We build small unmanned aircraft and sell them through survey-equipment dealers. Their customers, land surveyors and quarry operators, want a fixed-wing mapping drone that photographs ground from straight above and that one person can operate.

1. Build 400 aircraft a year.
2. Carry our standard camera, looking straight down with a clear 87° view. It weighs 420 g. The body is 111 × 59 × 26 mm, the grip stands 13 mm further out on the lens side, and the lens is 40 mm long and up to 57 mm across.
3. Fly for 50 minutes on one charge, cruising at 70 km/h or more.
4. Take-off mass 2.5 kg.
5. Launch from our existing catapult. It pushes forward on the aircraft with two 4 mm cross pins, 196 mm apart, with 170 N each. Each pin sits on a dock up to 20 mm wide, which drops back and away at the end of the run.
6. Land without a runway, on rough grass or stubble, with no catching gear.
7. Work outdoors from −5 to 35 °C and in light rain.
8. Travel ready to fly, apart from its battery, in a case 1.2 m by 0.9 m inside.
9. The airframe will wear out first. The camera, battery and autopilot must move to a new airframe with hand tools and no soldering.
10. Dealers must be able to replace whatever sticks out and gets broken in landings, with hand tools and no gluing.
11. We can look after no more than five closed production moulds for this aircraft, and we have nobody to lay up curved composite parts by hand.

The designer's answer:

**What the catapult and the field ask**

Two loads shape the airframe. The catapult pushes with 2 × 170 N, which on 2.5 kg is 340 / (2.5 × 9.81) = 14 g. The landing scrapes the whole underside along stubble. I add a 4 g pull-up in gusts, and a nose-first stop at the same 14 g as the launch.

A conventional tail loses first. With about 0.32 m² of wing and a mean chord near 0.3 m, a usual tail volume of 0.4 needs about 0.04 m³. The 0.9 m case leaves an arm of perhaps 0.5 m, so the tail would need some 0.08 m², a quarter of the wing again, on a boom that hits the ground at every landing. I choose a swept flying wing with two elevons and fixed winglets. It measures 1,003 mm over the winglet screws and about 755 mm with the propeller folded, so it fits the case in one piece. Removable outer panels would only add a joint where the spar bends most.

The battery lies foremost, then the camera, then the autopilot, with the motor at the tail. I estimate the centre of mass at 280 mm from the nose. The wing's quarter-chord point, averaged over its area, lies at about 276 mm, 4 mm ahead of that, so as drawn there seems to be no margin of stability. Before the first flight the neutral point has to be worked out, and the equipment moved forward or the wing swept further.

**A wing in two mouldings, with the frame between them**

The body is expanded polypropylene, which takes knocks and springs back. I take a grade of 60 g a litre, since one of 150 would bring the aircraft to 2.86 kg. The wing holds roughly 8 litres after its pockets, so a solid moulding would weigh 480 g and the aircraft 2.6 kg, still too much. Moulding it round a stiff frame also fails: foam that shrinks 2 per cent wants to close up 20 mm over its 990 mm, and the frame would hold it.

So I mould an upper shell and a lower panel, both hollow between skins and ribs of 5 mm, which meet on a flat face 27 mm above the belly line. Each shrinks freely. The frame is bonded up to size on its own, then glued into beds between the two. The foam comes to about 300 g, an estimate.

The frame is eight lengths of 8 mm pultruded carbon tube with a 1 mm wall, in printed PA12 joints. The wing spar runs uncut through its joint with the cross spar, 184 mm from the centreline. At 4 g the wing outboard of there lifts 23 N, centred about 175 mm along the spar: 4.0 N m over a section modulus of 34 mm³ is about 120 MPa, with no help counted from the foam. That is modest for pultruded carbon, which bears 600 MPa or more. The printed spar joint is weaker: if its 9.5 mm pillar passed all of this to the cross spar, it would see about 48 MPa, PA12's whole strength. How much the shoulder and foam take off it has to be worked out, or the pillar thickened.

Each catapult pin bears on a printed catch screwed under a shoulder joint, where side rod, spar and rear rod meet. The pin acts 13.4 mm below the frame, so 170 N bends the joint's 12 × 21 mm foot with at most 2.3 N m, about 3 MPa. The catches are sunk in recesses, and a flaring groove behind each lets the pin leave.

**A propeller that gets out of the way**

The shaft is 40 mm above the belly line and the propeller's radius is 155 mm, so a fixed propeller would reach 115 mm below the belly and break. One small enough to clear would have 7 per cent of the disc area. I use bought folding 12 × 10 blades behind the tail. Spin opens them; the controller brakes the motor before touchdown and the airstream folds them.

A blade that struck the catapult could break and hit the operator. The autopilot therefore holds the motor until 0.3 s after the push has ended and the airspeed has passed 10 m/s. The propeller lies 0.4 m behind the pins, which takes 0.04 s at that speed.

At 10,000 rpm an 8 g blade with its mass 70 mm out pulls with about 600 N. On a 3 mm bolt shank across the 13 mm yoke that is 600 × 13 / 8 = 975 N mm, or 370 MPa, so the bolts are class 10.9. The yoke is milled from 7075.

The autopilot is set to cruise at 70 km/h. With a lift-to-drag ratio of 8 and 65 per cent drive efficiency that takes 24.5 N × 19.44 m/s / 8 / 0.65 = 92 W. At 80 km/h it would be 105 W, which empties the pack in 51 minutes before the autopilot and servos take their share. The climb sets the motor: 700 W at 14.8 V is 47 A, within the controller's 60 A. At 680 rpm/V the motor gives 0.014 N m per amp, so about 0.64 N m at peak after losses. Its own bearings carry the thrust. A milled mount with a 3 mm plate, a 4.5 mm foot and two gussets ties it to the rear rods, and two dowels set the thrust line.

**Elevons**

Each elevon is 305 × 41 mm. If the full dynamic pressure at 80 km/h, 296 Pa, lay on all of it, the hinge moment would be 0.076 N m. The servo arm is 16 mm and the horn 19 mm. At 30° up, the worst end, their working levers are about 13.5 and 12 mm, so the servo needs about 0.085 N m; it gives 0.25 continuously and 0.6 at peak. The hinge is one fabric strip, which also seals the gap. The pushrod is a turnbuckle with left- and right-hand threads, so trimming needs no dismantling.

**Processes at 400 a year**

Four closed moulds earn their keep: shell, panel, and the tub and lid of the autopilot box in ASA. Hatch, belly plate and leading-edge guards are vacuum-formed PC, so no curved laminate is laid up. Winglets, horns and elevon faces are cut from flat laminate. Joints, tip ribs, servo trays, cowl and skid are printed in PA12; many are handed, and at this number a mould for each would break the limit. Hub pieces are turned or milled aluminium.

**Wires and water**

One 14.8 V, 6 Ah pack feeds the tail through a heavy pair in a belly channel. The pair is twisted under the autopilot, so that its current disturbs the compass less. Supply and throttle leads each have 40 mm of slack in a well, so they are unplugged with the controller in the hand. A slit foam seal closes the channel behind the bay, and two 5 mm drains empty it. The autopilot box has a gasket in a groove and plugs itself onto a fixed connector as it is lowered.

**Building and servicing it**

Bond the frame and let it cure. Lay the shell on its back, bond in the frame, then the panel. Add trays, guards and elevons, lay the harness from below, then fit servos, motor, controller and cowl. Autopilot, payload, belly plate and hatch follow; the propeller goes on last. In service the hatch peels off its magnets, battery and camera are strapped in, and one screw frees the autopilot.

**Against the brief**

1. 400 a year: not shown yet. It asks about 8 shots a week of each mould, which is little; the hours for printing, milling and bonding have to be worked out.
2. Camera: it fits. The view is clear if the lens's entrance pupil is no more than 26 mm above the window's rim (25 mm / tan 43.5°); to be tested.
3. 50 minutes: to be tested. At 2.5 kg and 70 km/h, 88.8 Wh / 92 W gives 58 minutes to an empty pack, if the lift-to-drag ratio holds. Over 50 minutes the pack can give 88.8 × 60 / 50 = 107 W; whether the 15 W to spare cover autopilot, servos and a reserve is to be tested.
4. 2.5 kg: not sure yet, since the estimate of 2.42 kg is only 3 per cent under. The mouldings hold 4.93 litres, which at 60 g a litre is 296 g; all the rest comes to 2.12 kg. The light foam's strength is to be tested, and the aircraft weighed.
5. Catapult: the 4 mm pins fit notches of 4.8 mm and the 20 mm docks recesses of 24 mm, and the foot above each catch is lightly stressed, at 3 MPa of PA12's 48. The bond of frame to foam is to be tested, and so is the room over the catapult for the propeller. A blade can hang 115 mm below the belly line until the push throws it back, so the operator sets the yoke level before launch. The motor's late start is to be tested first with the blades off.
6. Rough landing: missed for the propeller, otherwise to be tested. At 10° nose-up the cowl and winglets clear the ground by about 7 mm, on a replaceable tail skid. The weak spot is the propeller: nothing sets where it stops, and in such a flare a folded blade that points straight down touches first. Its edge can lie 1 mm below the belly line, 85 mm behind the skid's heel, where the ground has risen 85 × tan 10° = 15 mm. A heel 21 mm deeper would clear it by 5 mm wherever the yoke stops; what has to be worked out is how so deep a skid holds in stubble and passes the catapult.
7. Rain and temperature: to be tested; the pack will give less at −5 °C, and whether it must be larger or warmed to last 50 minutes there has to be worked out.
8. Case: met, at 1,003 × 755 mm.
9. Moving the equipment: met, with straps, plugs and one screw. The shutter lead ends in a plug, since a fixed lead would have to be unsoldered; the place of its socket is to be checked on your camera.
10. Dealer repairs: partly missed. Blades, winglets, skid and catches are screwed on. The airspeed mast is bonded to the lid of the autopilot box, so the spare is a lid with mast and light pipes in place. One screw frees the box and four the lid; antenna and data socket move over with a spanner, and their leads and the hose pull off. The elevons are bonded to the wing. They need a hinge wire that pulls out, and what has to be worked out is how its knuckles hold in foam 7 to 9 mm thick; the open hinge gap may cost drag.
11. Moulds and lay-up: met, with four moulds and no curved laminate.

**A wayward propeller and an elevon that won't come off**

The model that follows has neither the deeper skid nor the elevons' hinge wire yet, and both hold up its release, as do its balance and the strength of its spar joints.

design.py (build123d, millimetres) builds the pieces and their assembly, and ends with product, the parts list, where each made piece names the folder of its shop programs. Its other words: bodies: what moves as one, the first standing still; joins: how the copies of a body hold; joints: a tree, each at 0 in the pose drawn; stops: copies that meet at the end of a range; loops: pins that close a linkage; cables: drawn only; order: each copy with the way it comes from, and how far; show: about six seconds of the product at work; yearly: how many are made in a year; spec: the ratings, loads, sizes and flows of such a product; drives: what moves each axis. Part 1 of 4:

FILE: design.py
import math
from bisect import bisect
from functools import cache

from build123d import *


# ---------------------------------------------------------------- outer shape
HALF_SPAN = 500
TIP_X, KINK_X = 495, 208  # end of the foam; start of the straight outer panel
TAIL_Y, TIP_TAIL_Y = 534, 641  # trailing edge inboard and at the tip
CHORD_PERCENT = (3, 10, 22, 38, 54, 70, 85, 100)
# x, station and height of the leading edge, heights of the upper skin, heights of the lower skin, whose keel takes the landing ahead of the cowl
SECTIONS = (
    (0, 0, 39.5, (64, 81.5, 92, 92, 81.5, 69, 65, 61), (18, 6, 1.3, 1.3, 3, 4.5, 5.5, 6.5)),
    (28, 3, 39.5, (63.3, 80.6, 91, 91, 81, 67.5, 60, 47), (18.5, 7, 2, 2, 4, 7.5, 11.5, 18)),
    (48, 10.3, 39, (61.5, 78.8, 88.3, 88.4, 79, 64.5, 48.7, 32), (19.5, 8.8, 3.7, 3.4, 5.6, 10.7, 15.4, 23)),
    (72, 26.3, 38, (58, 74.8, 83, 82.4, 73.3, 57.4, 39.7, 24.5), (20.8, 12, 6.8, 6, 8.3, 13.2, 17.4, 22)),
    (98, 58.7, 36.5, (52.6, 67.8, 75, 73, 64.5, 50, 35, 24.3), (22.6, 15.4, 11, 9.8, 12.2, 16, 19.7, 22.3)),
    (124, 107, 34.5, (47.3, 59.3, 66, 63.7, 56.5, 45, 34.2, 28.6), (24.3, 18.3, 15, 13.6, 15.6, 18.8, 22.2, 26.6)),
    (150, 151.3, 33, (43.2, 52.4, 58.3, 57.6, 51.5, 42.6, 34.8, 32.2), (25.4, 20.4, 17.6, 16.6, 18, 20.8, 24.3, 30.2)),
    (178, 183, 32.2, (40.5, 48.2, 53.4, 54, 49, 41.8, 34.7, 33), (25.8, 21.4, 19, 18.3, 19.2, 22, 25.5, 31)),
    (KINK_X, 211, 31.6, (38.8, 46, 51, 51.8, 47.6, 41, 34.7, 33.4), (25.6, 21.6, 19.3, 18.8, 19.7, 22.4, 26, 31.4)),
    (TIP_X, 489, 22, (26, 30, 33.2, 35, 35, 34.2, 33.6, 33.6), (19, 18, 18, 18.8, 20.8, 23.7, 27.5, 31.6)),
)
LOFT_X = (*range(0, 211, 10), 224, 242, 266, 298, 340, 390, 442, TIP_X)


def spline(knots, values, first=None, last=None):
    """A cubic spline through the values, with the given end slopes or with free ends."""
    n = len(knots)
    h = [b - a for a, b in zip(knots, knots[1:])]
    d = [(b - a) / s for a, b, s in zip(values, values[1:], h)]
    rows = [[0, 2, 1, 3 * d[0]] if first is None else [0, 1, 0, first]]
    rows += [[h[i], 2 * (h[i - 1] + h[i]), h[i - 1], 3 * (h[i] * d[i - 1] + h[i - 1] * d[i])] for i in range(1, n - 1)]
    rows += [[1, 2, 0, 3 * d[-1]] if last is None else [0, 1, 0, last]]
    for above, row in zip(rows, rows[1:]):
        f = row[0] / above[1]
        row[1], row[3] = row[1] - f * above[2], row[3] - f * above[3]
    m = [0] * (n + 1)
    for i in reversed(range(n)):
        m[i] = (rows[i][3] - rows[i][2] * m[i + 1]) / rows[i][1]

    def at(t):
        i = min(max(bisect(knots, t) - 1, 0), n - 2)
        s = (t - knots[i]) / h[i]
        return values[i] + h[i] * s * (m[i] + s * (3 * d[i] - 2 * m[i] - m[i + 1] + s * (m[i] + m[i + 1] - 2 * d[i])))

    return at


def spanwise(values):
    """One column of SECTIONS along the span: curved over the body, straight along the outer panel."""
    slope = (values[-1] - values[-2]) / (TIP_X - KINK_X)
    inner = spline([row[0] for row in SECTIONS[:-1]], values[:-1], 0, slope)
    return lambda x: inner(x) if x < KINK_X else values[-2] + slope * (x - KINK_X)


# A place on a section is u: -1 at the lower trailing edge, 0 at the leading edge, 1 at the upper trailing edge.
U_KNOTS = [math.sqrt(p / 100) for p in (0, *CHORD_PERCENT)]
U_ROUND = [-u for u in U_KNOTS[:0:-1]] + U_KNOTS
COLUMNS = [spanwise(c) for c in zip(*[(y, *lower[::-1], z, *upper) for _, y, z, upper, lower in SECTIONS])]


@cache
def aerofoil(x):
    """Leading-edge station, chord, and height as a function of u."""
    nose, *heights = (column(abs(x)) for column in COLUMNS)
    tail = TAIL_Y + (TIP_TAIL_Y - TAIL_Y) * max(abs(x) - KINK_X, 0) / (TIP_X - KINK_X)
    return nose, tail - nose, spline(U_ROUND, heights)


def skin_point(x, u):
    nose, chord, height = aerofoil(x)
    return Vector(x, nose + chord * u * u, height(u))


def skin_normal(x, u):
    along, round_ = skin_point(x + 0.5, u) - skin_point(x - 0.5, u), skin_point(x, u + 0.001) - skin_point(x, u - 0.001)
    return along.cross(round_).normalized()


def u_at(x, y, side=1):
    nose, chord, _ = aerofoil(x)
    return side * math.sqrt(max(y - nose, 0) / chord)


def skin_z(x, y, side=1):
    """Height of the upper (1) or lower (-1) skin."""
    return skin_point(x, u_at(x, y, side)).Z


def skin_plane(x, y, lift=0, side=1):
    """The plane that touches the skin there, lifted along its normal."""
    u = u_at(x, y, side)
    normal = skin_normal(x, u)
    return Plane(skin_point(x, u) + normal * lift, x_dir=Vector(0, 1, 0).cross(normal), z_dir=normal)


def lifted(x, u, lift):
    """The point of the section at x that stands off the skin by lift."""
    n = skin_normal(x, u)
    return skin_point(x, u) + Vector(0, n.Y, n.Z) * (lift / (1 - n.X**2))


def skin_curve(x, us, lift=0):
    ways = [(lifted(x, u + 0.001, lift) - lifted(x, u - 0.001, lift)) / 0.002 for u in (us[0], us[-1])]
    return Edge.make_spline([lifted(x, u, lift) for u in us], ways, parameters=list(us), scale=False)


def steps(a, b, count):
    return [a + (b - a) * k / count for k in range(count + 1)]


def skin_section(x):
    lower, upper = skin_curve(x, U_ROUND[: len(U_KNOTS)]), skin_curve(x, U_KNOTS)
    return Wire([lower, upper, Edge.make_line(upper @ 1, lower @ 0)])


@cache
def skin():
    """The whole wing, lofted from tip to tip."""
    return Solid.make_loft([skin_section(x) for x in (*(-x for x in LOFT_X[:0:-1]), *LOFT_X)])


@cache
def layer(x0, x1, u0, u1, low, high, pitch=10):
    """The layer between two heights over the skin, on a patch of it; pieces that follow the skin are trimmed from it."""
    wires, us = [], steps(u0, u1, 18)
    for x in steps(x0, x1, round((x1 - x0) / pitch)):
        a, b = skin_curve(x, us, low), skin_curve(x, us, high)
        wires.append(Wire([a, Edge.make_line(a @ 1, b @ 1), b, Edge.make_line(b @ 0, a @ 0)]))
    return Solid.make_loft(wires)


@cache
def filling(x0, x1, y0, y1, inset):
    """What lies between the upper and the lower skin near the trailing edge, less a wall."""
    wires = []
    for x in steps(x0, x1, round((x1 - x0) / 7)):
        lower, upper = (skin_curve(x, sorted(steps(u_at(x, y0, s), u_at(x, y1, s), 4)), -inset) for s in (-1, 1))
        wires.append(Wire([lower, Edge.make_line(lower @ 1, upper @ 0), upper, Edge.make_line(upper @ 1, lower @ 0)]))
    return Solid.make_loft(wires)


# ---------------------------------------------------------------- sketches and places
def both(half):
    """A whole outline from its left half."""
    return [*half, *((-p[0], *p[1:]) for p in half[::-1] if p[0])]


def outline(corners, plane=Plane.XY, grow=0):
    """A polygon on a plane; a third number rounds that corner."""
    area = sum(a[0] * b[1] - b[0] * a[1] for a, b in zip(corners, (*corners[1:], corners[0])))
    with BuildSketch() as sketch:
        Polygon(*(c[:2] for c in corners[:: 1 if area > 0 else -1]), align=None)
        for x, y, radius in (c for c in corners if len(c) == 3):
            fillet(sketch.vertices().sort_by_distance((x, y, 0))[0], radius)
        if grow:
            offset(amount=grow, kind=Kind.INTERSECTION)
    return plane * sketch.face()


def level(z):
    return Plane.XY.offset(z)


def station(y):
    """The plane across the aircraft; its normal points ahead."""
    return Plane.XZ.offset(-y)


def prism(corners, z0=-20, z1=130, grow=0):
    return Solid.extrude(outline(corners, level(z0), grow), (0, 0, z1 - z0))


def oblong(x0, x1, y0, y1, radius=0):
    return [(x, y, radius) if radius else (x, y) for x, y in ((x0, y0), (x1, y0), (x1, y1), (x0, y1))]


def post(d, start, way, length):
    return Solid.make_cylinder(d / 2, length, Plane(start, z_dir=way))


def turned(profile):
    """The half section (radius, z) of a round piece, ready to revolve about z."""
    return outline(profile, Plane.XZ)


def handed(shape, side):
    return shape if side > 0 else shape.mirror(Plane.YZ)


def pair(shape):
    return [shape, handed(shape, -1)]


def sided(point, side):
    x, y, z = point
    return Vector(side * x, y, z)


def facing(point, way, x_dir=None):
    """The place whose z points along way."""
    return Plane(point, x_dir=x_dir, z_dir=way).location


UP, DOWN, AFT, AHEAD, OUT = Vector(0, 0, 1), Vector(0, 0, -1), Vector(0, 1, 0), Vector(0, -1, 0), Vector(1, 0, 0)
BASE, HANG = (Align.CENTER, Align.CENTER, Align.MIN), (Align.CENTER, Align.CENTER, Align.MAX)
SIDES = {1: "Left", -1: "Right"}
GLUE, PLAY = 0.03, 0.2  # a bond line; room round a sintered piece
DRILL_POINT = 0.3  # the length of a drill's point, in diameters

# ---------------------------------------------------------------- carbon frame
ROD_D, ROD_WALL, SOCKET_D, SOCKET_DEPTH, ROD_GAP = 8, 1, 11.5, 20, 9
HUB_H, NOSE_HUB_D, SHOULDER_HUB_D = SOCKET_D + 0.8, SOCKET_D + 1.5, SOCKET_D + 4
FRAME_Z, CROSS_Y, CROSS_Z = 27, 280, 37
NOSE_NODE, SHOULDER, TIP_NODE, TAIL_END = (Vector(x, y, FRAME_Z) for x, y in ((62, 46), (98, 210), (TIP_X, 535), (9, 536)))
SIDE_WAY, SPAR_WAY, REAR_WAY = ((b - a).normalized() for a, b in ((NOSE_NODE, SHOULDER), (SHOULDER, TIP_NODE), (SHOULDER, TAIL_END)))
SPAR_NODE = SHOULDER + SPAR_WAY * ((CROSS_Y - SHOULDER.Y) / SPAR_WAY.Y)
CROSS_END = Vector(SPAR_NODE.X - 2, CROSS_Y, CROSS_Z)
RODS = {  # the two ends of the left one
    "Nose rod": (sided(NOSE_NODE - OUT * ROD_GAP, -1), NOSE_NODE - OUT * ROD_GAP),
    "Side rod": (NOSE_NODE + SIDE_WAY * ROD_GAP, SHOULDER - SIDE_WAY * ROD_GAP),
    "Wing spar": (SHOULDER + SPAR_WAY * ROD_GAP, TIP_NODE - SPAR_WAY * ROD_GAP),
    "Rear rod": (SHOULDER + REAR_WAY * ROD_GAP, TAIL_END),
    "Cross spar": (sided(CROSS_END, -1), CROSS_END),
}
CATCH_Z, CATCH_W, CATCH_SCREWS = 16, 14, (-6, 5)  # the foot under each shoulder, and its screws along y
CATCH_FOOT = oblong(-CATCH_W / 2 + 1, CATCH_W / 2 - 1, CATCH_SCREWS[0] - 5, CATCH_SCREWS[1] + 5, 4)
CATCH_FRONT, CATCH_NOTCH, CATCH_H, DOCK_ROOM = -16, 12, 9.4, (24, 22)  # the catch is sunk in a recess, which the launcher's dock enters from behind
RUN_W, RUN_Z, RUN_END_Y = (26, 34), CATCH_Z + 1, 470  # the dock's pin leaves by a flaring groove, which runs out through the lower skin
RIB_END_Y, RIB_SOCKET_DEPTH = 597, 30
RIB_WEB, RIB_WEB_T = ((TIP_X + 1, 518), (472, 518), (472, 556, 10), (TIP_X + 1, 578)), 3  # it braces the socket, and lies on the wing's lower panel
RIB_KEYS, RIB_KEY_D = ((479, 540), (483, 555)), 7  # the glue keys through the web
ROD_PLUG_D, ROD_PLUG_L = ROD_D - 2 * ROD_WALL - 0.1, 28
WINGLET_SCREWS = ((510, 25), (572, 28.5))
INSERT_D, INSERT_L, INSERT_BOSS = 4, 4, (7, 7)  # M3 heat-set insert; across and along its boss
ANCHOR_Z, ANCHOR_D, CROSS_HEEL = 78, 9, 8

# ---------------------------------------------------------------- inside of the foam
# Expanded polypropylene of 60 g a litre. The wing is a ribbed shell, and a moulded panel closes it from below at the frame's level. Both shrink freely,
FOAM_WALL, CELL_R, CELL_DRAFT, BED_PLAY, BED_END = 5, 4, 1, 0.3, 1  # a joint's bed is wider and longer than the joint
PANEL = both(((42, 12, 70), (80, 44, 90), (136, 158, 120), (208, 234, 200), (510, 514), (510, 594), (205, 441, 60), (135, 468, 30), (87, 470, 5), (87, 545)))
PANEL_FRONT, PANEL_REAR, SPAR_LAND = ((208, 241), (510, 521)), ((205, 435), (510, 588)), 11.5  # the outer cells lie between these lines, and to both sides of the spar's bed
OUTER_RIBS = (205, 265, 330, 395, 458)
CELLS = (  # the level that the ceiling keeps under, and the plan at the joint face
    (61, ((60, 68), (81, 68), (103, 117), (60, 117))),
    (61, ((61, 122), (110, 122), (132, 163), (156, 190), (61, 190))),
    (61, ((29, 200), (83, 200), (83, 226), (113, 226), (113, 195), (161, 195), (202.5, 236), (202.5, 280), (14.5, 280), (14.5, 256), (29, 256))),
    (29, ((14.5, 289), (44, 289), (44, 321), (14.5, 321))),
    (80, ((49, 289), (120, 289), (120, 352), (49, 352))),
    (80, ((125, 289), (178, 289), (202.5, 310), (202.5, 352), (125, 352))),
    (80, ((67, 357), (120, 357), (120, 407), (53.5, 407))),
    (80, ((125, 357), (202.5, 357), (202.5, 435), (134, 462), (125, 462))),
    (80, ((52, 412), (120, 412), (120, 463), (80, 465), (62, 478), (39, 504), (33, 481))),
    (80, ((207.5, 404), (262.5, 404), (262.5, 463), (207.5, 436))),
)
LENS_CELL = (61, ((-24, 125), (56, 125), (56, 191), (24, 191), (24, 206.5), (-24, 206.5)))  # in the wing only
VENT_D, VENTS = 4, (((92, 112), (92, 128)), ((70, 180), (70, 425), (230, 425), (430, 525)), ((190, 255), (230, 282), (430, 463)), ((35, 305), (60, 305)))  # every cell breathes by the servo lead's duct

# ---------------------------------------------------------------- skins
WINGLET_T, WINGLET_CANT = 1, 2.5
WINGLET_WAY = OUT.rotate(Axis.Y, -WINGLET_CANT)
RIB_FACE = Plane((HALF_SPAN - 0.3, 0, 0), x_dir=AFT, z_dir=WINGLET_WAY)
RIB_HOLES = [RIB_FACE.from_local_coords(at) for at in WINGLET_SCREWS]
WINGLET = ((485, 20.5, 2.5), (560, 58, 600), (640, 94, 300), (687, 107.5, 6), (659, 42, 60), (659, 24, 5), (515, 16.5, 60))
GUARD_T = 0.5
GUARD = ((166, 140), (168, 205, 80), (186, 247, 40), (453, 476, 30), (453, 571), (494.6, 587), (494.6, 430))
LOWER_GUARD = ((166, 140), (168, 205, 80), (186, 247, 40), (494.6, 512), (494.6, 430))
GUARD_PLANE = Plane(skin_point(KINK_X, 0), x_dir=skin_point(TIP_X, 0) - skin_point(KINK_X, 0), z_dir=(skin_point(TIP_X, 0) - skin_point(KINK_X, 0)).cross(AFT))
STRIP_Y, STRIP_X, STRIP_WALL, STRIP_HOLLOW_Y = 480, 207.5, 0.8, 522
STRIP_EDGE = ((STRIP_X, STRIP_Y), (74, STRIP_Y, 25), (33, 528), (33, 545))
TONGUE_X, TONGUE_L = (90, 200), 9  # foam that reaches into the strip
BELLY_T = 0.8
BELLY = both(((48, 26, 30), (66, 120, 200), (62, 250, 200), (26, 510, 10)))
DRAIN_D, DRAIN_Y = 5, (274, 471)  # at both ends of the belly channel

# ---------------------------------------------------------------- hatch and bay
HATCH = both(((0, 28.5), (28, 31.5), (54, 43.5), (72, 67), (96.5, 131), (110, 188), (116.5, 235), (115, 266), (104, 281), (80, 286), (57, 286), (47, 280.5), (38, 273), (22, 271.5), (0, 272)))
HATCH_LOW, HATCH_T, SEAT_DEPTH = 0.3, 1.1, 1.2
TRIM_W, TRIM_LIP = 5, 1.2  # rubber edge trim: width, and what it adds outside the sheet
SPONGE, SPONGE_INSET, SPONGE_SQUEEZE = 4, 5.8, 1.3  # the seal under the hatch; at 4 kPa it lifts with 14 N, of which 8 fall on the magnets' 45
BAY = both(((42, 50, 14), (80, 125, 100), (96, 205, 60), (84, 256, 16)))
BAY_Z, FOAM_DRAFT, SHUT_OFF, FOAM_GRIP = 66, 1.5, 4, 0.4  # SHUT_OFF: the draft where the mould's halves meet side by side
BATTERY, BATTERY_AT, BATTERY_GRIP = (108, 58, 50), Vector(0, 87, 17), 0.2  # the strap holds the pack, so its pocket grips lightly
FINGER_WELL, FINGER_Y, FINGER_DEPTH = (17, 22), 99, 25  # at each end of the pack
STRAP_W, STRAP_T, STRAP_Z = 20, 1.2, 10
CAMERA, CAMERA_AT, GRIP = (111, 59, 26), Vector(0, 161, 54), (27, 13)
STRAPS = {  # the middle of its top, and the length that it spans
    "Battery strap": (BATTERY_AT + UP * BATTERY[2], BATTERY[1]),
    "Camera strap": (CAMERA_AT + Vector(-42, 0, CAMERA[2]), CAMERA[1]),
}
LENS_X, LENS_D, LENS_L, ADAPTER_D, ADAPTER_L = 15, 50, 40, 57, 10
RING_Z, RING_L, RING_D, RING_FLANGE, RING_FLANGE_T = 6, 7, 56, 62, 1.2
FILTER_THREAD, FILTER_PITCH, FILTER_D, FILTER_L = 52, 0.75, 54, 3.5  # M52 x 0.75 filter thread
LENS_HOLE_D, PINCH_D, PINCH_X = FILTER_D + 3, 18, [LENS_X + s * 33 for s in SIDES]  # a finger and a thumb reach the filter's rim
BEACON, BEACON_AT = (42, 26, 14), Vector(-48, 228, 56)
XT60, XT60_NOSE, XT60_PITCH, SHROUD_T, XT60_AT = (16, 16, 8), 7, 7.2, 1.2, Vector(68, 212, BAY_Z)  # XT60 plug; the two halves meet at XT60_AT
PLUG_GRIP = 0.01
JAW = (8, 13, 6)  # two foam jaws stow the plug, which is lifted out on its leads and parted with both hands
FUSE, FUSE_AT = (12, 26, 14), Vector(36, 213, 58)
MAGNET_D, MAGNET_T, MAGNET_AT = 15, 3, (92, 265)  # the hatch is peeled up by its proud trim, one rear corner and one magnet at a time, with about 18 N
KEEPER, KEEPER_AT, TONGUE_SLOPE, HOOK_W, HOOK_T = (30, 11, 13), Vector(0, 45, 61), 38, 16, 2.2
HATCH_WAY, HOOK_TIP, HOOK_THROAT, HOOK_FLARE = AFT.rotate(Axis.X, TONGUE_SLOPE), Vector(0, 43, 66), 5, 20
CHANNEL_W, CHANNEL_Z, FRONT_WELL, PLUG_WELL, REAR_WELL = 18, 23, (212, 250), (326, 361), (457, 478)
REAR_WELL_W, REAR_WELL_Z = 28, 55
LEAD_Y, LEAD_W, LEAD_END_X, DUCT_W, LEAD_DRAIN = 343, 5, 222, 8, (4, 6)  # the servo lead's duct passes its plug, and drains under the tray
DUCT_X, DUCT_Z, DUCT_ROOF = (18, 55), 15, ((115, 31.5), (203, 31.5), (206, 35), (LEAD_END_X, 35))  # in the panel under the rear rod, then through the wing's ribs
SEAL_Y, POWER_D, POWER_Z, THIN_D, THIN_Z = 268, 4.5, 12, 1.5, CHANNEL_Z - 0.9  # where the leads leave the bay
TWIST_Y, TWIST_LAY, TWIST_TURNS = 272, 43, 2.5  # the power pair is twisted where it passes under the compass
SLACK_WELL, SLACK_Z = ((12, 378, 5), (24, 398, 10), (24, 432, 10), (12, 460, 3), (-12, 460, 3), (-35.5, 425, 12), (-35.5, 398, 12), (-12, 378, 5)), CHANNEL_Z - 0.5  # for the controller's service loops
POWER_LOOP, LOOP_TURNS, THROTTLE_LOOP = (16, 96), 1.5, (9, 118)  # radius and swing, which give 40 mm of slack; the pair stays twisted in its loop
MARK_D, MARK_H, MARK_PITCH = 5.5, 0.3, 22  # what the mould's steam nozzles leave
NOSE_MARKS = ((0, 0.13), (21, 0.13), (42, 0.13), (65, 0.13), (10, 0.185), (31, 0.175), (52, 0.16), (0, -0.06), (22, -0.06), (44, -0.06), (64, -0.06))  # x and u
PARTING_RISE, BEAD_X, BEAD_W = 0.4, 165, 1  # the mould parts just over the leading edge, and leaves a bead round the nose

# ---------------------------------------------------------------- elevons and their drive
HINGE_AT, HINGE_SWEEP, ELEVON_TIP_X, ELEVON_CHORD = Vector(209, 490, 34), 21, 494, 41
FACE_T, TAPE_T, TAPE_LAP, HINGE_GAP, ELEVON_T, ELEVON_BEVEL = 0.3, 0.5, 10, 0.5, 6.5, 35
ELEVON_L = (ELEVON_TIP_X - HINGE_AT.X) / math.cos(math.radians(HINGE_SWEEP))
CORE_FRONT, CORE_REAR, CORE_EDGE = 1, 39, 0.8
CORE_HEEL = (CORE_FRONT + (ELEVON_T - FACE_T - TAPE_T) * math.tan(math.radians(ELEVON_BEVEL)), -ELEVON_T)
CORE = ((CORE_FRONT, -FACE_T - TAPE_T), (TAPE_LAP, -FACE_T - TAPE_T), (TAPE_LAP, -FACE_T), (CORE_REAR, -FACE_T), (CORE_REAR, -FACE_T - CORE_EDGE), CORE_HEEL)
CORE_SLOPE = math.atan2(ELEVON_T - FACE_T - CORE_EDGE, CORE_REAR - CORE_HEEL[0])
HORN_X, HORN_T, HORN_BASE, HORN_TAB, HORN_EYE = 247.5, 2, (506, 546), (516, 532), (501.5, 52)
HORN_EYE_R, HORN_TOE, HORN_THROAT = 3.2, 1, 10  # the hollow front edge leaves the eye at this slope
SERVO_AT, SERVO, SERVO_NOSE, ARM_L = Vector(242, 364, 39.5), (30, 30, 10), 8, 16
LUG_X, LUG_OUT, LUG_T = 226, 3.5, 2
SERVO_PLUG, SERVO_PLUG_SEAT, SERVO_PLUG_X = (7, 3, 8), 4, LEAD_END_X - 6
SERVO_PLUG_AT = Vector(SERVO_PLUG_X, SERVO_AT.Y - SERVO_NOSE + SERVO_PLUG_SEAT, SERVO_AT.Z)
SHUTTER_AT = CAMERA_AT + Vector(-14, CAMERA[1] / 2 - SERVO_PLUG_SEAT, 18)  # the shutter lead's plug, of the same size, in the camera's rear side
BALL_X, BALL_D, LINK_L, LINK_D = 253, 5, 17, 4.4
ARM_BALL, HORN_BALL = Vector(BALL_X, SERVO_AT.Y, SERVO_AT.Z + ARM_L), Vector(BALL_X, *HORN_EYE)
LINK_GAP = 2  # open thread at each end of the pushrod, a turnbuckle: 0.8 mm or 2.5 degrees a turn, 4 mm shorter to 2 mm longer
PUSHROD_L = (HORN_BALL - ARM_BALL).length - 2 * (LINK_L + LINK_GAP)
PUSHROD_D, PUSHROD_END_D, PUSHROD_WAIST, STUD_L, RUN_OUT, TOMMY_D = 5, 3.4, 30, 8, 1, 1.5
COVER = ((208, 310, 3), (257.5, 349, 2), (257.5, 398, 2), (208, 398, 2))
COVER_T, TRAY_WALL, TRAY_Z = 1.2, 1.2, SERVO_AT.Z - SERVO[2] / 2
CLIPS, CLIP_W, CLIP_T, CLIP_Z, BARB = ((1, 332), (1, 378), (-1, 357), (-1, 388)), 8, 1.1, 35, 0.7
SERVO_THROW, ELEVON_THROW = 30, (-26, 30)  # the servo's limit is set in the autopilot; the elevon goes 26 down and 30 up

# ---------------------------------------------------------------- autopilot box
LID = both(((44.5, 273.5, 5), (44.5, 408, 30), (30, 454, 10), (0, 459, 100)))
LID_T, LID_JOINT_Z, LABEL, BADGE_D, BADGE_Y = 1.8, 52, oblong(-29, 29, 351, 375, 3), 12, 363
TUB = both(((41, 290, 8), (41, 405, 30), (26.5, 450, 8)))  # all under the lid
TUB_Z, TUB_WALL, TUB_FLOOR, DRAFT, GASKET_T, GASKET_SQUEEZE = 34, 2, 1.6, 0.75, 3, 1
LID_R, SKIRT_DRAFT, COLLAR_MOUTH_R = 0.5, 0.5, 1.5  # the skirt's root is rounded, and slim enough to leave no sink on the lid
SKIRT_T, FLOOR_R, GROOVE_W, LIP_T = 1, 0.8, 2, 1  # the gasket lies in a groove of the tub's rim, and the lid's skirt enters the groove after it
RIM_Z = LID_JOINT_Z - GASKET_T + GASKET_SQUEEZE  # the groove's floor
LIP_Z, FLANGE_Z, FLANGE_OUT = RIM_Z + GASKET_T, RIM_Z - TUB_FLOOR, GROOVE_W / 2 + LIP_T
BOX_POSTS = [Vector(s * x, y, z) for x, y, z in ((31.5, 299.5, 69), (18.5, 440.5, 53)) for s in (1, -1)]  # where tub and lid meet
POST_D, POST_SEAT, BOSS_D, PILOT_D = 8.4, 2.5, 5, 1.8
BOARD, BOARD_AT, BOARD_HOLES = (62, 114, 1.6), Vector(0, 363, 44), [(s * x, y) for x, y in ((27, -53), (27, 53), (27, -15)) for s in (1, -1)]
# D-sub DA-15 to IEC 60807-3, which has no latch: flange and height on the board, shells, pitch of pins and rows, ears
HEADER, HEADER_AT = (39.2, 12.5, 4.8), Vector(0, LEAD_Y, BOARD_AT.Z)
PIN_SHELL, SOCKET_SHELL, SHELL_H, SHELL_T, PIN_PITCH, ROW_PITCH, EAR_PITCH = (25.25, 8.36), (24.66, 7.9), 6, 0.45, 2.77, 2.84, 33.3
PLUG_AT, PLUG_FLANGE_T, PLUG_BACK = HEADER_AT + DOWN * (HEADER[2] + SHELL_H + 0.4), 0.8, (27.4, 10.8, 4.5)
PLUG_FOOT, PLUG_EARS = PLUG_AT.Z - PLUG_FLANGE_T - PLUG_BACK[2], [PLUG_AT + OUT * s * EAR_PITCH / 2 for s in SIDES]
COLLAR_Z, HOLDER_Z, CHIMNEY = BOARD_AT.Z - GASKET_T + GASKET_SQUEEZE, (FRAME_Z, TUB_Z - 2), (41.8, 15.1, 6.5)
PLUG_ROOM, GUTTER_W = both(((26, PLUG_WELL[0], 3), (26, PLUG_WELL[1], 10))), 6
ANTENNA_AT, ANTENNA_D, ANTENNA_H, SOCKET_AT, CAP_D, CAP_H = Vector(0, 336, 71), 17, 23, Vector(0, 397, 64), 21, 7
WELL_D, WELL_T, WELL_R = 24.5, 2, 0.5
MODEM_AT, COAX_AT, DATA_PLUG_AT = (16.5, 394), Vector(18, 415.5, 47.5), Vector(-4, 413, 48)  # on the board
LAMPS, LAMP_D, LAMP_L, SCREW_TOP_Z = ((15, 362), (-15, 362)), 3, 21, 82
LAMP_FOOT_Z = skin_z(*LAMPS[0]) - 0.3 - LAMP_L
FIN, FIN_W, BARB_D = ((292.5, 78), (294.5, 97, 4), (316, 96, 10), (324, 73)), 10, 3.4
FIN_Y, FIN_FOOT = 307, ((-1, 16, 34.6), (0.4, 13.2, 32.6), (1.8, 11, 30.4), (4, 9.4, 26))  # the blend into the lid: height, width, length
PITOT_AT, PITOT_D, PITOT_WALL, PITOT_L, PITOT_SEAT = Vector(0, 284, 93), 3, 0.4, 20, 10
# two chambers in the fin, open at its foot so that their powder falls out, and the holes that are drilled into them
CHAMBER_W, GALLERY_Z, STANDPIPE_Z, HOOD_Z = 5, 86, 85, 83.5
PITOT_TRAP = ((302.5, 70), (302.5, GALLERY_Z), (298, GALLERY_Z), (298, 90, 1.5), (305, 90), (305, 95), (308.5, 95, 1.5), (308.5, 70))
STATIC_TRAP = ((314.2, 70), (314.2, STANDPIPE_Z), (310, STANDPIPE_Z), (310, 89.5, 1.5), (316, 89.5, 1.5), (318.5, HOOD_Z), (330, HOOD_Z), (330, 70))
BARB_AT, STATIC_AT, AIRWAY_D = Vector(0, 300, 71), Vector(0, 311.5, 74), 1.6
WEEP_AT, WEEP_D = Vector(0, 307, skin_z(0, 307) + 1.2), 0.8
AIRSPEED_AT = Vector(12.5, 312, 53)  # the sensor's port

# ---------------------------------------------------------------- propeller drive
SHAFT_Z = 40
COWL = ((472, 27), (498, 29.3), (530, 30), (565, 29), (605, 25.5))  # station, radius
COWL_T, COWL_RING_Y, COWL_SEAM_Y, CHIN_Z = 1.4, 535, 600, 18.4
COWL_EDGE = ((472, 80), (472, 64), (479, 60), (492, 55), (510, 51), (COWL_RING_Y, 47))
COWL_SCREW, COWL_SEAT_X = (542, 48), 27.6
SCOOP_Y, SCOOP_Z, SCOOP_W, SCOOP_BLEND = 524, 72, (36, 24), 10
MOUNT_T, MOUNT_Y, MOUNT_X, MOUNT_TOP, MOUNT_HOLE = 3, 550, 22.5, 53, 15  # all inside the cowl
MOUNT_Z, FOOT_T, FOOT_Y, GUSSET_Y, MOUNT_R, GUSSET_R = FRAME_Z - ROD_D / 2, 4.5, 514, 535, 9, 5.5  # the mount's foot, and a gusset on each side from foot to plate
FOOT_Z = MOUNT_Z - FOOT_T
SKID = ((513, FOOT_Z), (513, 6.5, 1), (566, 0.3, 25), (577, 3.5, 2), (574, 8.5, 2), (560, 9, 3), (MOUNT_Y + 1, FOOT_Z))  # the tail skid
SKID_W, SKID_SEAT, SKID_SCREWS, SKID_SLOT_Y = 18, 3.5, [(s * 4.5, 540) for s in SIDES], 561
CLAMP, CLAMP_H, CLAMP_SCREWS = both(((21.5, 515, 2), (16.3, 534, 2))), 10.5, (520, 529)
DOWELS, DOWEL_D, DOWEL_L, DOWEL_PROUD, DOWEL_PRESS, DOWEL_PLAY = [(s * 6.5, 518) for s in SIDES], 2.5, 8, 2, 0.02, 0.1
TAIL_SLOT = (23, 512)
ESC, ESC_AT, ESC_SOCKETS = (27, 46, 11), Vector(0, 507, 35), (497, 511)  # its sockets stand on top, between these stations
SOCKET_Z, MR60, MR60_NOSE = ESC_AT.Z + ESC[2] + 0.2, (20, 9, 8), 6
ESC_POWER_AT, ESC_MOTOR_AT = Vector(4.5, ESC_SOCKETS[0], SOCKET_Z), Vector(0, ESC_SOCKETS[1], SOCKET_Z)
ESC_POWER_PLACE = Pos(ESC_POWER_AT + UP * XT60[2]) * Rot(0, 180, 0)  # an XT60 has plus on its flat side, and the twisted pair arrives with plus toward +x
ESC_SIGNAL_AT = Vector(-8.5, ESC_SOCKETS[0] + SERVO_PLUG_SEAT, SOCKET_Z + XT60[2] / 2)
MOTOR_D, MOTOR_L, MOTOR_BASE, MOTOR_CIRCLE, SHAFT_D, SHAFT_L = 35, 48, 9, 25, 5, 14
PHASE_D, PHASE_R, OUTLET = 3.5, 19.5, (13, 6, 7)  # the motor's leads leave at the rim of its base, and pass over the mount
MOTOR_HOLES = [(MOTOR_CIRCLE / 2 * math.cos(a), MOTOR_CIRCLE / 2 * math.sin(a)) for a in (math.radians(45 + 90 * k) for k in range(4))]
COLLET_Y, COLLET_D, CONE_L, COLLET_L, COLLET_BORE, HUB_D, SLIT = 600, 10.2, 8, 30, 13, 8, (0.8, 11)
DRIVER_D, DRIVER_Y, YOKE_Y = 16, 601, 612
YOKE, PIN_R, PIN_Y, ROOT = (52, 13, 10), 21, 618, 8  # blade root 8 wide on a 3 mm pin
BOLT_L, BOLT_SHANK = 20, 12.5  # the blade turns on the bolt's plain shank
SPINNER_D, SPINNER_L, SPINNER_THREAD_L, SPINNER_BORE, SPINNER_DRILL = 16, 23, 10, 12.5, 6.8
# distance from the pin, chord, set back, set toward the leading edge, pitch angle, thickness
BLADE = (
    (4, 7.4, -0.5, 0, 0, 6.6), (8, 7.6, -1.5, 0, 8, 6.8), (12, 10.5, -3.3, 0.6, 19, 5.8), (16, 14.5, -5.2, 0.9, 30, 4.6), (20, 19.5, -6.5, 0.7, 40, 3.8), (24, 24.5, -7.4, 0.7, 45, 3.3),
    (28, 27, -7.2, 0.7, 44, 3), (34, 29, -5.8, 0.2, 41, 2.6), (42, 30, -3.6, -0.3, 37, 2.3), (52, 30, -0.7, -0.4, 32, 2.1), (66, 29, 3.5, 0, 28, 2), (82, 26, 8.3, 0.7, 24, 1.8),
    (98, 22, 13, 1.6, 20, 1.5), (112, 17.5, 17.4, 1.9, 17.5, 1.2), (123, 12, 21, 0.9, 16, 0.9), (130, 7.5, 24, -1.4, 15, 0.7), (134, 2.5, 26, -3.3, 14.5, 0.5),
)
NECK = ((0.5, 0), (0.41, -0.41), (0, -0.5), (-0.41, -0.41), (-0.5, 0), (-0.41, 0.41), (0, 0.5), (0.41, 0.41))  # sections, in chords and thicknesses
BLADE_FOIL = ((0.5, 0), (0.4, -0.17), (0.05, -0.5), (-0.35, -0.5), (-0.5, -0.05), (-0.35, 0.33), (0.05, 0.4), (0.4, 0.14))
NECK_END, BLADE_SHOULDER = 8, 24  # between them the neck turns into the aerofoil
PROP_ANGLE, BLADE_FOLD, FOLD_STOP = 7, (28, 20), 85  # the blade is cranked, so at the stop its tip has come past the line of its pin


# ================================================================ frame
def rod_length(name):
    a, b = RODS[name]
    return (b - a).length


def make_rod(name):
    with BuildPart() as rod:
        with BuildSketch():
            Circle(ROD_D / 2)
            Circle(ROD_D / 2 - ROD_WALL, mode=Mode.SUBTRACT)
        extrude(amount=rod_length(name))
    return rod.part


def make_rod_plug():
    """It shuts the end of a rear rod, and backs the tube's wall under the clamp."""
    with BuildPart() as plug:
        Cylinder(ROD_PLUG_D / 2, ROD_PLUG_L, align=BASE)
    return plug.part


def socket_bore(way, start=ROD_GAP, at=(0, 0, 0), depth=SOCKET_DEPTH):
    """A rod's seat, with its lead-in."""
    r, mouth = (ROD_D + PLAY) / 2, start + depth
    with BuildPart() as bore:
        revolve(turned(((0, start), (r, start), (r, mouth - 0.5), (r + 0.6, mouth + 0.1), (0, mouth + 0.1))), Axis.Z)
    return bore.part.moved(facing(at, way))


@cache
def make_nose_joint():
    ways = (-OUT, SIDE_WAY)
    with BuildPart() as joint:
        Sphere(NOSE_HUB_D / 2)
        add([post(SOCKET_D, (0, 0, 0), way, ROD_GAP + SOCKET_DEPTH) for way in ways])
        add([socket_bore(way) for way in ways], mode=Mode.SUBTRACT)
    return joint.part


def make_shoulder_joint(side):
    ways, foot = (-SIDE_WAY, SPAR_WAY, REAR_WAY), CATCH_Z - FRAME_Z
    with BuildPart() as joint:
        Cylinder(SHOULDER_HUB_D / 2, HUB_H)
        add([post(SOCKET_D, (0, 0, 0), way, ROD_GAP + SOCKET_DEPTH) for way in ways])
        extrude(outline(CATCH_FOOT, level(foot)), -foot - 1)
        add([socket_bore(way) for way in ways], mode=Mode.SUBTRACT)
        add([post(2.3, (0, y, foot), UP, 8) for y in CATCH_SCREWS], mode=Mode.SUBTRACT)
    return handed(joint.part, side)


def make_spar_joint(side):
    """The wing spar runs through it uncut."""
    cross = CROSS_END - SPAR_NODE
    with BuildPart() as joint:
        add(post(SOCKET_D, -SPAR_WAY * (SOCKET_DEPTH + 1), SPAR_WAY, 2 * (SOCKET_DEPTH + 1)))
        add(post(SOCKET_D, cross + OUT * CROSS_HEEL, -OUT, SOCKET_DEPTH + CROSS_HEEL))
        add(post(SOCKET_D - 2, (0, 0, 0), UP, cross.Z))
        add([socket_bore(SPAR_WAY, 1), socket_bore(-SPAR_WAY, 1), post(ROD_D + PLAY, -SPAR_WAY * 2, SPAR_WAY, 4), socket_bore(-OUT, 0, cross)], mode=Mode.SUBTRACT)
    return handed(joint.part, side)


def make_tip_rib(side):
    """Its socket goes over the spar's end, and its web takes a knock on the winglet into socket and foam."""
    edge = skin_curve(TIP_X, steps(u_at(TIP_X, RIB_END_Y, -1), u_at(TIP_X, RIB_END_Y), 24), GUARD_T)
    with BuildPart() as rib:
        extrude(Face(Wire([edge, Edge.make_line(edge @ 1, edge @ 0)])), HALF_SPAN - TIP_X, dir=OUT)
        with BuildSketch(level(FRAME_Z)):
            add(outline(RIB_WEB))
            with Locations(*RIB_KEYS):
                Circle(RIB_KEY_D / 2, mode=Mode.SUBTRACT)
        extrude(amount=RIB_WEB_T)
        add(post(SOCKET_D, TIP_NODE + SPAR_WAY * 6, -SPAR_WAY, 6 + ROD_GAP + RIB_SOCKET_DEPTH))
        add([post(INSERT_BOSS[0], at + WINGLET_WAY, -WINGLET_WAY, INSERT_BOSS[1] + 1) for at in RIB_HOLES])
        split(bisect_by=RIB_FACE, keep=Keep.BOTTOM)
        add(socket_bore(-SPAR_WAY, at=TIP_NODE, depth=RIB_SOCKET_DEPTH), mode=Mode.SUBTRACT)
        add([post(INSERT_D, at, -WINGLET_WAY, INSERT_L + 1.5) for at in RIB_HOLES], mode=Mode.SUBTRACT)
    return handed(rib.part, side)


def make_box_anchor():
    with BuildPart() as anchor:
        Cylinder(SOCKET_D / 2, SOCKET_DEPTH, rotation=(0, 90, 0))
        Cylinder(ANCHOR_D / 2, ANCHOR_Z - CROSS_Z, align=BASE)
        add([socket_bore(OUT * s, -SOCKET_DEPTH / 2) for s in (1, -1)], mode=Mode.SUBTRACT)
        add(post(INSERT_D, (0, 0, ANCHOR_Z - CROSS_Z), DOWN, INSERT_L + 2), mode=Mode.SUBTRACT)
    return anchor.part


def rod_place(name, side=1):
    a, b = (sided(p, side) for p in RODS[name])
    return facing(a, b - a)


def nose_joint_place(side):
    return Pos(sided(NOSE_NODE, side)) * Rot(0, 0 if side > 0 else 180, 0)


def make_launch_catch():
    """Its notch opens aft, for the 4 mm pin of the launcher's dock. Its solid body stays clear of the ground, and the lip rises behind it."""
    tip = CATCH_NOTCH + 6
    profile = ((CATCH_FRONT, 0), (CATCH_FRONT, -5.5), (-9, -CATCH_H, 6), (9, -CATCH_H, 6), (tip, -7.6, 0.8), (tip, -5.2), (CATCH_NOTCH, -4.8, 2), (CATCH_NOTCH, 0))
    with BuildPart() as catch:
        extrude(outline(profile, Plane.YZ), CATCH_W / 2, both=True)
        for y in CATCH_SCREWS:
            add([post(3.2, (0, y, 0), DOWN, CATCH_H), post(6.2, (0, y, -3), DOWN, CATCH_H)], mode=Mode.SUBTRACT)
    return catch.part


# ================================================================ foam body
def hinge_y(x, aft=0):
    """The station at x of a line that runs aft of the elevon's hinge."""
    sweep = math.radians(HINGE_SWEEP)
    return HINGE_AT.Y + (x - HINGE_AT.X) * math.tan(sweep) + aft / math.cos(sweep)


@cache
def hatch_edge(inset=0):
    """The plan of the edge trim, or of a line inside it."""
    line = Edge.make_spline([Vector(*p) for p in HATCH], periodic=True)
    points = [line @ (k / 96) + UP.cross(line % (k / 96)) * inset for k in range(96)]
    return Edge.make_spline(points, periodic=True)


def hatch_prism(inset):
    return Solid.extrude(Face(Wire([hatch_edge(inset)])), (0, 0, 130))


def pocket(corners, floor, way=UP, grow=0, draft=FOAM_DRAFT):
    """A drafted pocket in the foam, open upward or downward."""
    depth = 105 - floor if way.Z > 0 else floor + 8
    slope = math.tan(math.radians(draft))
    mouth = outline(corners, level(floor + way.Z * depth), grow + depth * slope)
    return Solid.make_loft([outline(corners, level(floor), grow).outer_wire(), mouth.outer_wire()], ruled=True)


def round_pocket(d, x, y, floor, way=UP, draft=FOAM_DRAFT):
    depth = 105 - floor if way.Z > 0 else floor + 8
    return Solid.make_cone(d / 2, d / 2 + depth * math.tan(math.radians(draft)), depth, Plane((x, y, floor), z_dir=way))


def footprint(size, at, radius=3):
    return oblong(at.X - size[0] / 2, at.X + size[0] / 2, at.Y - size[1] / 2, at.Y + size[1] / 2, radius)


def lid_layer(low, high):
    return layer(-54, 54, 0.69, 0.945, low, high, 6)


def cover_layer(low, high):
    return layer(200, 266, 0.33, 0.79, low, high, 6)


def cowl_radius(y):
    return spline(*zip(*COWL))(y)


def lug_places():
    front = SERVO_AT.Y - SERVO_NOSE
    return ((LUG_X, front - LUG_OUT), (LUG_X, front + SERVO[1] + LUG_OUT))


def finger_well(wall=0):
    return pocket(footprint((2 * FINGER_WELL[0], FINGER_WELL[1]), Vector(BATTERY[0] / 2, FINGER_Y), 8), BAY_Z - FINGER_DEPTH - wall, grow=wall)


def dock_room():
    return oblong(SHOULDER.X - DOCK_ROOM[0] / 2, SHOULDER.X + DOCK_ROOM[0] / 2, SHOULDER.Y + CATCH_FRONT, SHOULDER.Y + DOCK_ROOM[1], 4)


def run_out():
    """The plan of the left groove for the launcher's pin."""
    (near, far), start = RUN_W, SHOULDER.Y + DOCK_ROOM[1] - 5
    return [(SHOULDER.X + x, *rest) for x, *rest in both(((near / 2, start, 3), (far / 2, RUN_END_Y)))]

@cache
def upper_pockets():
    """All that is sunk into the foam from above."""
    camera = footprint(CAMERA, CAMERA_AT, 5)
    grip = oblong(-CAMERA[0] / 2, -CAMERA[0] / 2 + GRIP[0], camera[0][1], camera[2][1], 5)
    cowl = both([(math.sqrt((cowl_radius(y) + 0.4) ** 2 - (z - SHAFT_Z) ** 2), y - 0.4) for y, z in COWL_EDGE[1:]] + [(30, 560)])
    cowl_ledge = Solid.extrude(outline([(y - 0.4, z - 0.3) for y, z in COWL_EDGE] + [(560, 46), (560, 80)], Plane.YZ.offset(-40)), (80, 0, 0))
    magnet = Solid.make_cone(MAGNET_D / 2, MAGNET_D / 2 + 2.5, 5, skin_plane(*MAGNET_AT, HATCH_LOW - 2 * MAGNET_T))
    servo = [cover_layer(-COVER_T - 0.1, 6) & prism(COVER, grow=0.3), pocket(COVER, TRAY_Z - TRAY_WALL, grow=-0.6)]
    servo += [round_pocket(6.4, x, y, TRAY_Z - 3.2) for x, y in lug_places()]
    straps = [pocket(footprint((STRAP_W + 2, 7), at + AFT * s * long / 2, 1), STRAP_Z - 1) for at, long in STRAPS.values() for s in (1, -1)]
    jaws = [XT60_AT + Vector(s * ((XT60[0] + JAW[0]) / 2 - FOAM_GRIP), XT60[1] / 2) for s in SIDES]
    jaws = [Solid.extrude_taper(outline(footprint(JAW, at, 1.5), level(BAY_Z)), UP * JAW[2], FOAM_DRAFT) for at in jaws]
    return (
        layer(-122, 122, 0.13, 0.76, -SEAT_DEPTH, 4) & hatch_prism(-0.4),
        layer(-122, 122, 0.13, 0.76, HATCH_LOW - SPONGE + SPONGE_SQUEEZE, 3) & hatch_prism(SPONGE_INSET - 0.5),
        pocket(BAY, BAY_Z) - jaws,
        pocket(footprint(BATTERY, BATTERY_AT, 4), BATTERY_AT.Z, grow=-BATTERY_GRIP),
        *pair(finger_well()),
        *straps,
        pocket(camera, CAMERA_AT.Z, grow=-FOAM_GRIP),
        pocket(grip, CAMERA_AT.Z - GRIP[1] - 1, grow=-FOAM_GRIP - 1),
        round_pocket(ADAPTER_D + 0.6, LENS_X, CAMERA_AT.Y, CAMERA_AT.Z - ADAPTER_L - 1),
        round_pocket(LENS_D + 1, LENS_X, CAMERA_AT.Y, RING_Z + RING_L - 1),
        pocket(footprint(BEACON, BEACON_AT), BEACON_AT.Z, grow=-FOAM_GRIP),
        pocket(footprint(FUSE, FUSE_AT, 2), FUSE_AT.Z, grow=-FOAM_GRIP),
        pocket(footprint(KEEPER, KEEPER_AT, 1), KEEPER_AT.Z),
        pocket(oblong(-CHANNEL_W - 4, CHANNEL_W + 4, *FRONT_WELL, 4), CHANNEL_Z - 0.5),
        lid_layer(-LID_T - 0.1, 6) & prism([(x, y - 4 * (y < CROSS_Y), r) for x, y, r in LID], grow=0.3),
        round_pocket(ANCHOR_D + 2 * LID_R + 0.4, 0, CROSS_Y, ANCHOR_Z),
        pocket(TUB, TUB_Z, grow=-0.2),
        pocket(TUB, FLANGE_Z - 0.5, grow=FLANGE_OUT + 0.1, draft=1),
        pocket(oblong(-GUTTER_W / 2, GUTTER_W / 2, TUB[0][1] + 1, TUB[2][1] - 1, 2), HOLDER_Z[1] + 0.5),
        pocket(PLUG_ROOM, HOLDER_Z[0]),
        prism(cowl) & cowl_ledge,
        pocket(oblong(-ESC[0] / 2 + FOAM_GRIP, ESC[0] / 2 - FOAM_GRIP, REAR_WELL[1] + 2, 540, 2), ESC_AT.Z),
        pocket(oblong(-ESC[0] / 2, ESC[0] / 2, REAR_WELL[1] - 2, REAR_WELL[1] + 5, 2), ESC_AT.Z - 1, draft=SHUT_OFF),
        pocket(oblong(-TAIL_SLOT[0], TAIL_SLOT[0], TAIL_SLOT[1], 560, 2), FRAME_Z, draft=SHUT_OFF),
        *pair(magnet),
        *(s for tool in servo for s in pair(tool)),
        *pair(prism(((STRIP_X, hinge_y(STRIP_X, -TAPE_LAP - PLAY)), (TIP_X, hinge_y(TIP_X, -TAPE_LAP - PLAY)), (TIP_X, 620), (STRIP_X, 520)), HINGE_AT.Z - FACE_T - TAPE_T, 50)),
    )


@cache
def lower_pockets():
    """All that is sunk into the foam from below."""
    return (
        pocket(oblong(-CHANNEL_W / 2, CHANNEL_W / 2, FRONT_WELL[0] + 2, REAR_WELL[1] - 2, 4), CHANNEL_Z, DOWN),
        pocket(oblong(-22, 22, PLUG_WELL[0] + 3, PLUG_WELL[1] - 3, 7), HOLDER_Z[0] + 0.5, DOWN),
        pocket(SLACK_WELL, SLACK_Z, DOWN),
        pocket(oblong(-REAR_WELL_W / 2, REAR_WELL_W / 2, *REAR_WELL, 3), REAR_WELL_Z, DOWN),
        pocket(oblong(-TAIL_SLOT[0], TAIL_SLOT[0], TAIL_SLOT[1], 560, 2), FRAME_Z, DOWN),
        *(pocket(footprint((STRAP_W + 3, long + 6), at, 1), STRAP_Z + STRAP_T, DOWN) for at, long in STRAPS.values()),
        round_pocket(RING_D, LENS_X, CAMERA_AT.Y, RING_Z + RING_L, DOWN),
        round_pocket(RING_FLANGE + 0.4, LENS_X, CAMERA_AT.Y, RING_Z + RING_FLANGE_T, DOWN),
        *(round_pocket(PINCH_D, x, CAMERA_AT.Y, RING_Z + RING_FLANGE_T, DOWN) for x in PINCH_X),
        *pair(pocket(dock_room(), CATCH_Z, DOWN)),
        *pair(pocket(run_out(), RUN_Z, DOWN)),
        *pair(pocket(footprint(LEAD_DRAIN, Vector(SERVO_PLUG_X, LEAD_Y), 1), FRAME_Z + 0.5, DOWN)),
    )


def past_joint(pockets, way):
    """The pockets that reach past the joint face, upward (1) or downward (-1)."""
    return [p for p in pockets if max(way * (v.Z - FRAME_Z) for v in p.vertices()) > 0.01]


def apart(rooms):
    """The rooms in groups, within which no two meet."""
    groups = []
    for room in rooms:
        box = room.bounding_box(optimal=False)
        free = [group for group in groups if not any(box.overlaps(other) for _, other in group)]
        if not free:
            groups.append([])
        (free or groups[-1:])[0].append((room, box))
    return [[room for room, _ in group] for group in groups]


@cache
def lining(face):
    """All that lies more than a wall under the upper skin (1), or over the lower one (-1)."""
    wires, back = [], FRAME_Z - 25 * face
    for x in steps(-30, 470, 40):
        curve = skin_curve(x, sorted(steps(0.24 * face, 0.99 * face, 15)), -FOAM_WALL)
        a, b = curve @ 0, curve @ 1
        wires.append(Wire([curve, *Wire.make_polygon([b, (x, b.Y, back), (x, a.Y, back), a], close=False).edges()]))
    return Solid.make_loft(wires)


def cell(top, corners, face):
    """A hollow between the ribs, from the joint face up into the wing (1) or down into the panel (-1)."""
    ends = (FRAME_Z - face, top if face > 0 else 3)
    plans = [outline([(x, y, CELL_R) for x, y in corners], level(z), -face * (z - FRAME_Z) * math.tan(math.radians(CELL_DRAFT))) for z in ends]
    return (Solid.make_loft([plan.outer_wire() for plan in plans], ruled=True) & lining(face)).solid()


def outer_cells():
    """Between each two outer ribs, one cell ahead of the spar and one behind it; the servo takes the place of the first rear one."""
    on = lambda line, x, aft=0: (x, line[0][1] + (x - line[0][0]) * (line[1][1] - line[0][1]) / (line[1][0] - line[0][0]) + aft)
    spar, bays = (tuple(SHOULDER), tuple(TIP_NODE)), [(a + FOAM_WALL / 2, b - FOAM_WALL / 2) for a, b in zip(OUTER_RIBS, OUTER_RIBS[1:])]
    front = [(on(PANEL_FRONT, a), on(PANEL_FRONT, b), on(spar, b, -SPAR_LAND), on(spar, a, -SPAR_LAND)) for a, b in bays]
    rear = [(on(spar, a, SPAR_LAND), on(spar, b, SPAR_LAND), on(PANEL_REAR, b), on(PANEL_REAR, a)) for a, b in bays[1:]]
    return [(BAY_Z, corners) for corners in front + rear]


def cells(face):
    """All cells of the wing (1) or the panel (-1), less a wall round each pocket that reaches into them."""
    wall = FOAM_WALL
    if face > 0:
        walls = [pocket(footprint(size, at, 3), at.Z - wall, grow=wall) for size, at in ((CAMERA, CAMERA_AT), (BEACON, BEACON_AT), (FUSE, FUSE_AT))]
        walls += [round_pocket(d + 2 * wall, LENS_X, CAMERA_AT.Y, z) for d, z in ((ADAPTER_D, CAMERA_AT.Z - ADAPTER_L - wall - 1), (LENS_D + 2, FRAME_Z - 2))] + pair(finger_well(wall))
    else:
        walls = [*pair(pocket(run_out(), RUN_Z + wall, DOWN, grow=wall)), *pair(pocket(dock_room(), CATCH_Z + wall, DOWN, grow=wall))]
    rooms = [room for row in (*CELLS, *outer_cells()) for room in pair(cell(*row, face))] + ([cell(*LENS_CELL, face)] if face > 0 else [])
    return [solid for room in rooms for solid in room.cut(*(w for w in walls if w.bounding_box().overlaps(room.bounding_box()))).solids()]


def bed(d, a, b):
    """The room of a level rod or socket from a to b: round, and open to the joint face."""
    with BuildSketch(Plane(a, x_dir=UP, z_dir=b - a)) as section:
        Circle(d / 2)
        if abs(a.Z - FRAME_Z) > 0.01:
            add(outline(oblong(0, FRAME_Z - a.Z, -d / 2, d / 2)))
    return Solid.extrude(section.sketch.face(), b - a)


@cache
def frame_beds():
    """What the frame takes of both wing and panel."""
    rod, socket, reach = ROD_D + 2 * GLUE, SOCKET_D + BED_PLAY, ROD_GAP + SOCKET_DEPTH + BED_END
    sockets = ((NOSE_NODE, -OUT), (NOSE_NODE, SIDE_WAY), (SHOULDER, -SIDE_WAY), (SHOULDER, SPAR_WAY), (SHOULDER, REAR_WAY))
    left = [bed(socket, at, at + way * reach) for at, way in sockets]
    left += [Solid.make_sphere((NOSE_HUB_D + BED_PLAY) / 2, Plane(NOSE_NODE)), post(SHOULDER_HUB_D + 2 * BED_PLAY, SHOULDER + DOWN * (HUB_H + BED_PLAY) / 2, UP, HUB_H + BED_PLAY)]
    left += [bed(socket, *(SPAR_NODE + SPAR_WAY * s * (SOCKET_DEPTH + 1 + BED_END) for s in SIDES)), bed(socket, TIP_NODE + SPAR_WAY * 6, TIP_NODE - SPAR_WAY * (ROD_GAP + RIB_SOCKET_DEPTH + BED_END))]
    left += [bed(INSERT_BOSS[0] + 2 * BED_PLAY, at, at - OUT * (INSERT_BOSS[1] + BED_END)) for at in RIB_HOLES]
    left += [bed(rod, *RODS[name]) for name in ("Side rod", "Wing spar", "Rear rod")]
    return [*(room for solid in left for room in pair(solid)), bed(rod, *RODS["Nose rod"])]


def panel_recess():
    return pocket(PANEL, FRAME_Z, DOWN)


@cache
def wing_hollows():
    """All that the wing's lower mould half sinks into the roof of the panel's recess."""
    socket, anchor = SOCKET_D + BED_PLAY, Vector(0, CROSS_Y, CROSS_Z)
    left = [bed(socket, CROSS_END + OUT * (CROSS_HEEL + BED_END), CROSS_END - OUT * (SOCKET_DEPTH + BED_END)), prism(RIB_WEB, FRAME_Z - 1, FRAME_Z + RIB_WEB_T + GLUE, BED_PLAY)]
    left += [Solid.extrude(outline([*DUCT_ROOF, (LEAD_END_X, FRAME_Z - 1), (DUCT_ROOF[0][0], FRAME_Z - 1)], station(LEAD_Y - DUCT_W / 2)), AFT * DUCT_W)]
    left += [bed(VENT_D, Vector(*a, FRAME_Z), Vector(*b, FRAME_Z)) for line in VENTS for a, b in zip(line, line[1:])]
    return (
        *cells(1), *frame_beds(), *(room for solid in left for room in pair(solid)),
        bed(ROD_D + 2 * GLUE, *RODS["Cross spar"]), bed(socket, *(anchor + OUT * s * (SOCKET_DEPTH / 2 + BED_END) for s in SIDES)),
        round_pocket(ANCHOR_D + 2 * GLUE, 0, CROSS_Y, ANCHOR_Z, DOWN, CELL_DRAFT), bed(VENT_D, Vector(45, 130, FRAME_Z), Vector(70, 130, FRAME_Z)),
    )


@cache
def panel_hollows():
    """All that the panel's upper mould half sinks into it, beside the floors of the deep pockets."""
    foot = [(SHOULDER.X + x, SHOULDER.Y + y, r) for x, y, r in CATCH_FOOT]
    duct = oblong(*DUCT_X, LEAD_Y - DUCT_W / 2, LEAD_Y + DUCT_W / 2)
    return (*cells(-1), *frame_beds(), *pair(pocket(foot, CATCH_Z - 0.5, grow=BED_PLAY / 2)), *pair(pocket(duct, DUCT_Z, draft=SHUT_OFF)))


@cache
def steam_marks():
    """Low round marks in staggered rows, wherever the foam is bare."""
    taken = [Face(Wire([hatch_edge(-5)])), outline(LID, grow=5), outline(COVER, grow=5), outline(GUARD, grow=4), outline(oblong(-36, 36, 464, 560))]
    taken += [outline([*STRIP_EDGE, (TIP_X, 650), (TIP_X, hinge_y(TIP_X, -TAPE_LAP))], grow=4)]
    marks = []
    for row in range(1, 27):
        for column in range(21):
            x, y = (column + row % 2 / 2) * MARK_PITCH, 14 + row * MARK_PITCH
            if aerofoil(x)[0] + 6 < y < hinge_y(max(x, KINK_X)) + 40 and not any(face.is_inside((x, y, 0)) for face in taken):
                crown = skin_plane(x, y, MARK_H)
                if crown.z_dir.Z > 0.5:
                    mark = post(MARK_D, (x, y, skin_z(x, y) - 3.5 / crown.z_dir.Z), UP, 16).split(crown, Keep.BOTTOM)
                    marks += pair(mark) if x else [mark]
    return marks


@cache
def nose_marks():
    """The bead along the mould's parting, and the steam marks on the steep nose, whose rims run with the pull."""
    wires, marks = [], []
    for x in steps(-BEAD_X, BEAD_X, 33):
        crest, root = (lifted(x, 0, lift) + UP * PARTING_RISE for lift in (MARK_H, -1))
        wires.append(Wire.make_polygon([crest + UP * BEAD_W / 2, crest + DOWN * BEAD_W / 2, root + DOWN * 2 * BEAD_W, root + UP * 2 * BEAD_W]))
    for x, u in both(NOSE_MARKS):
        normal = skin_normal(x, u)
        crown = Wire.make_circle(MARK_D / 2, Plane(skin_point(x, u) + normal * MARK_H, z_dir=normal))
        marks.append(Solid.extrude(Face(crown), DOWN * math.copysign(5, u)))
    return [Solid.make_loft(wires), *marks]
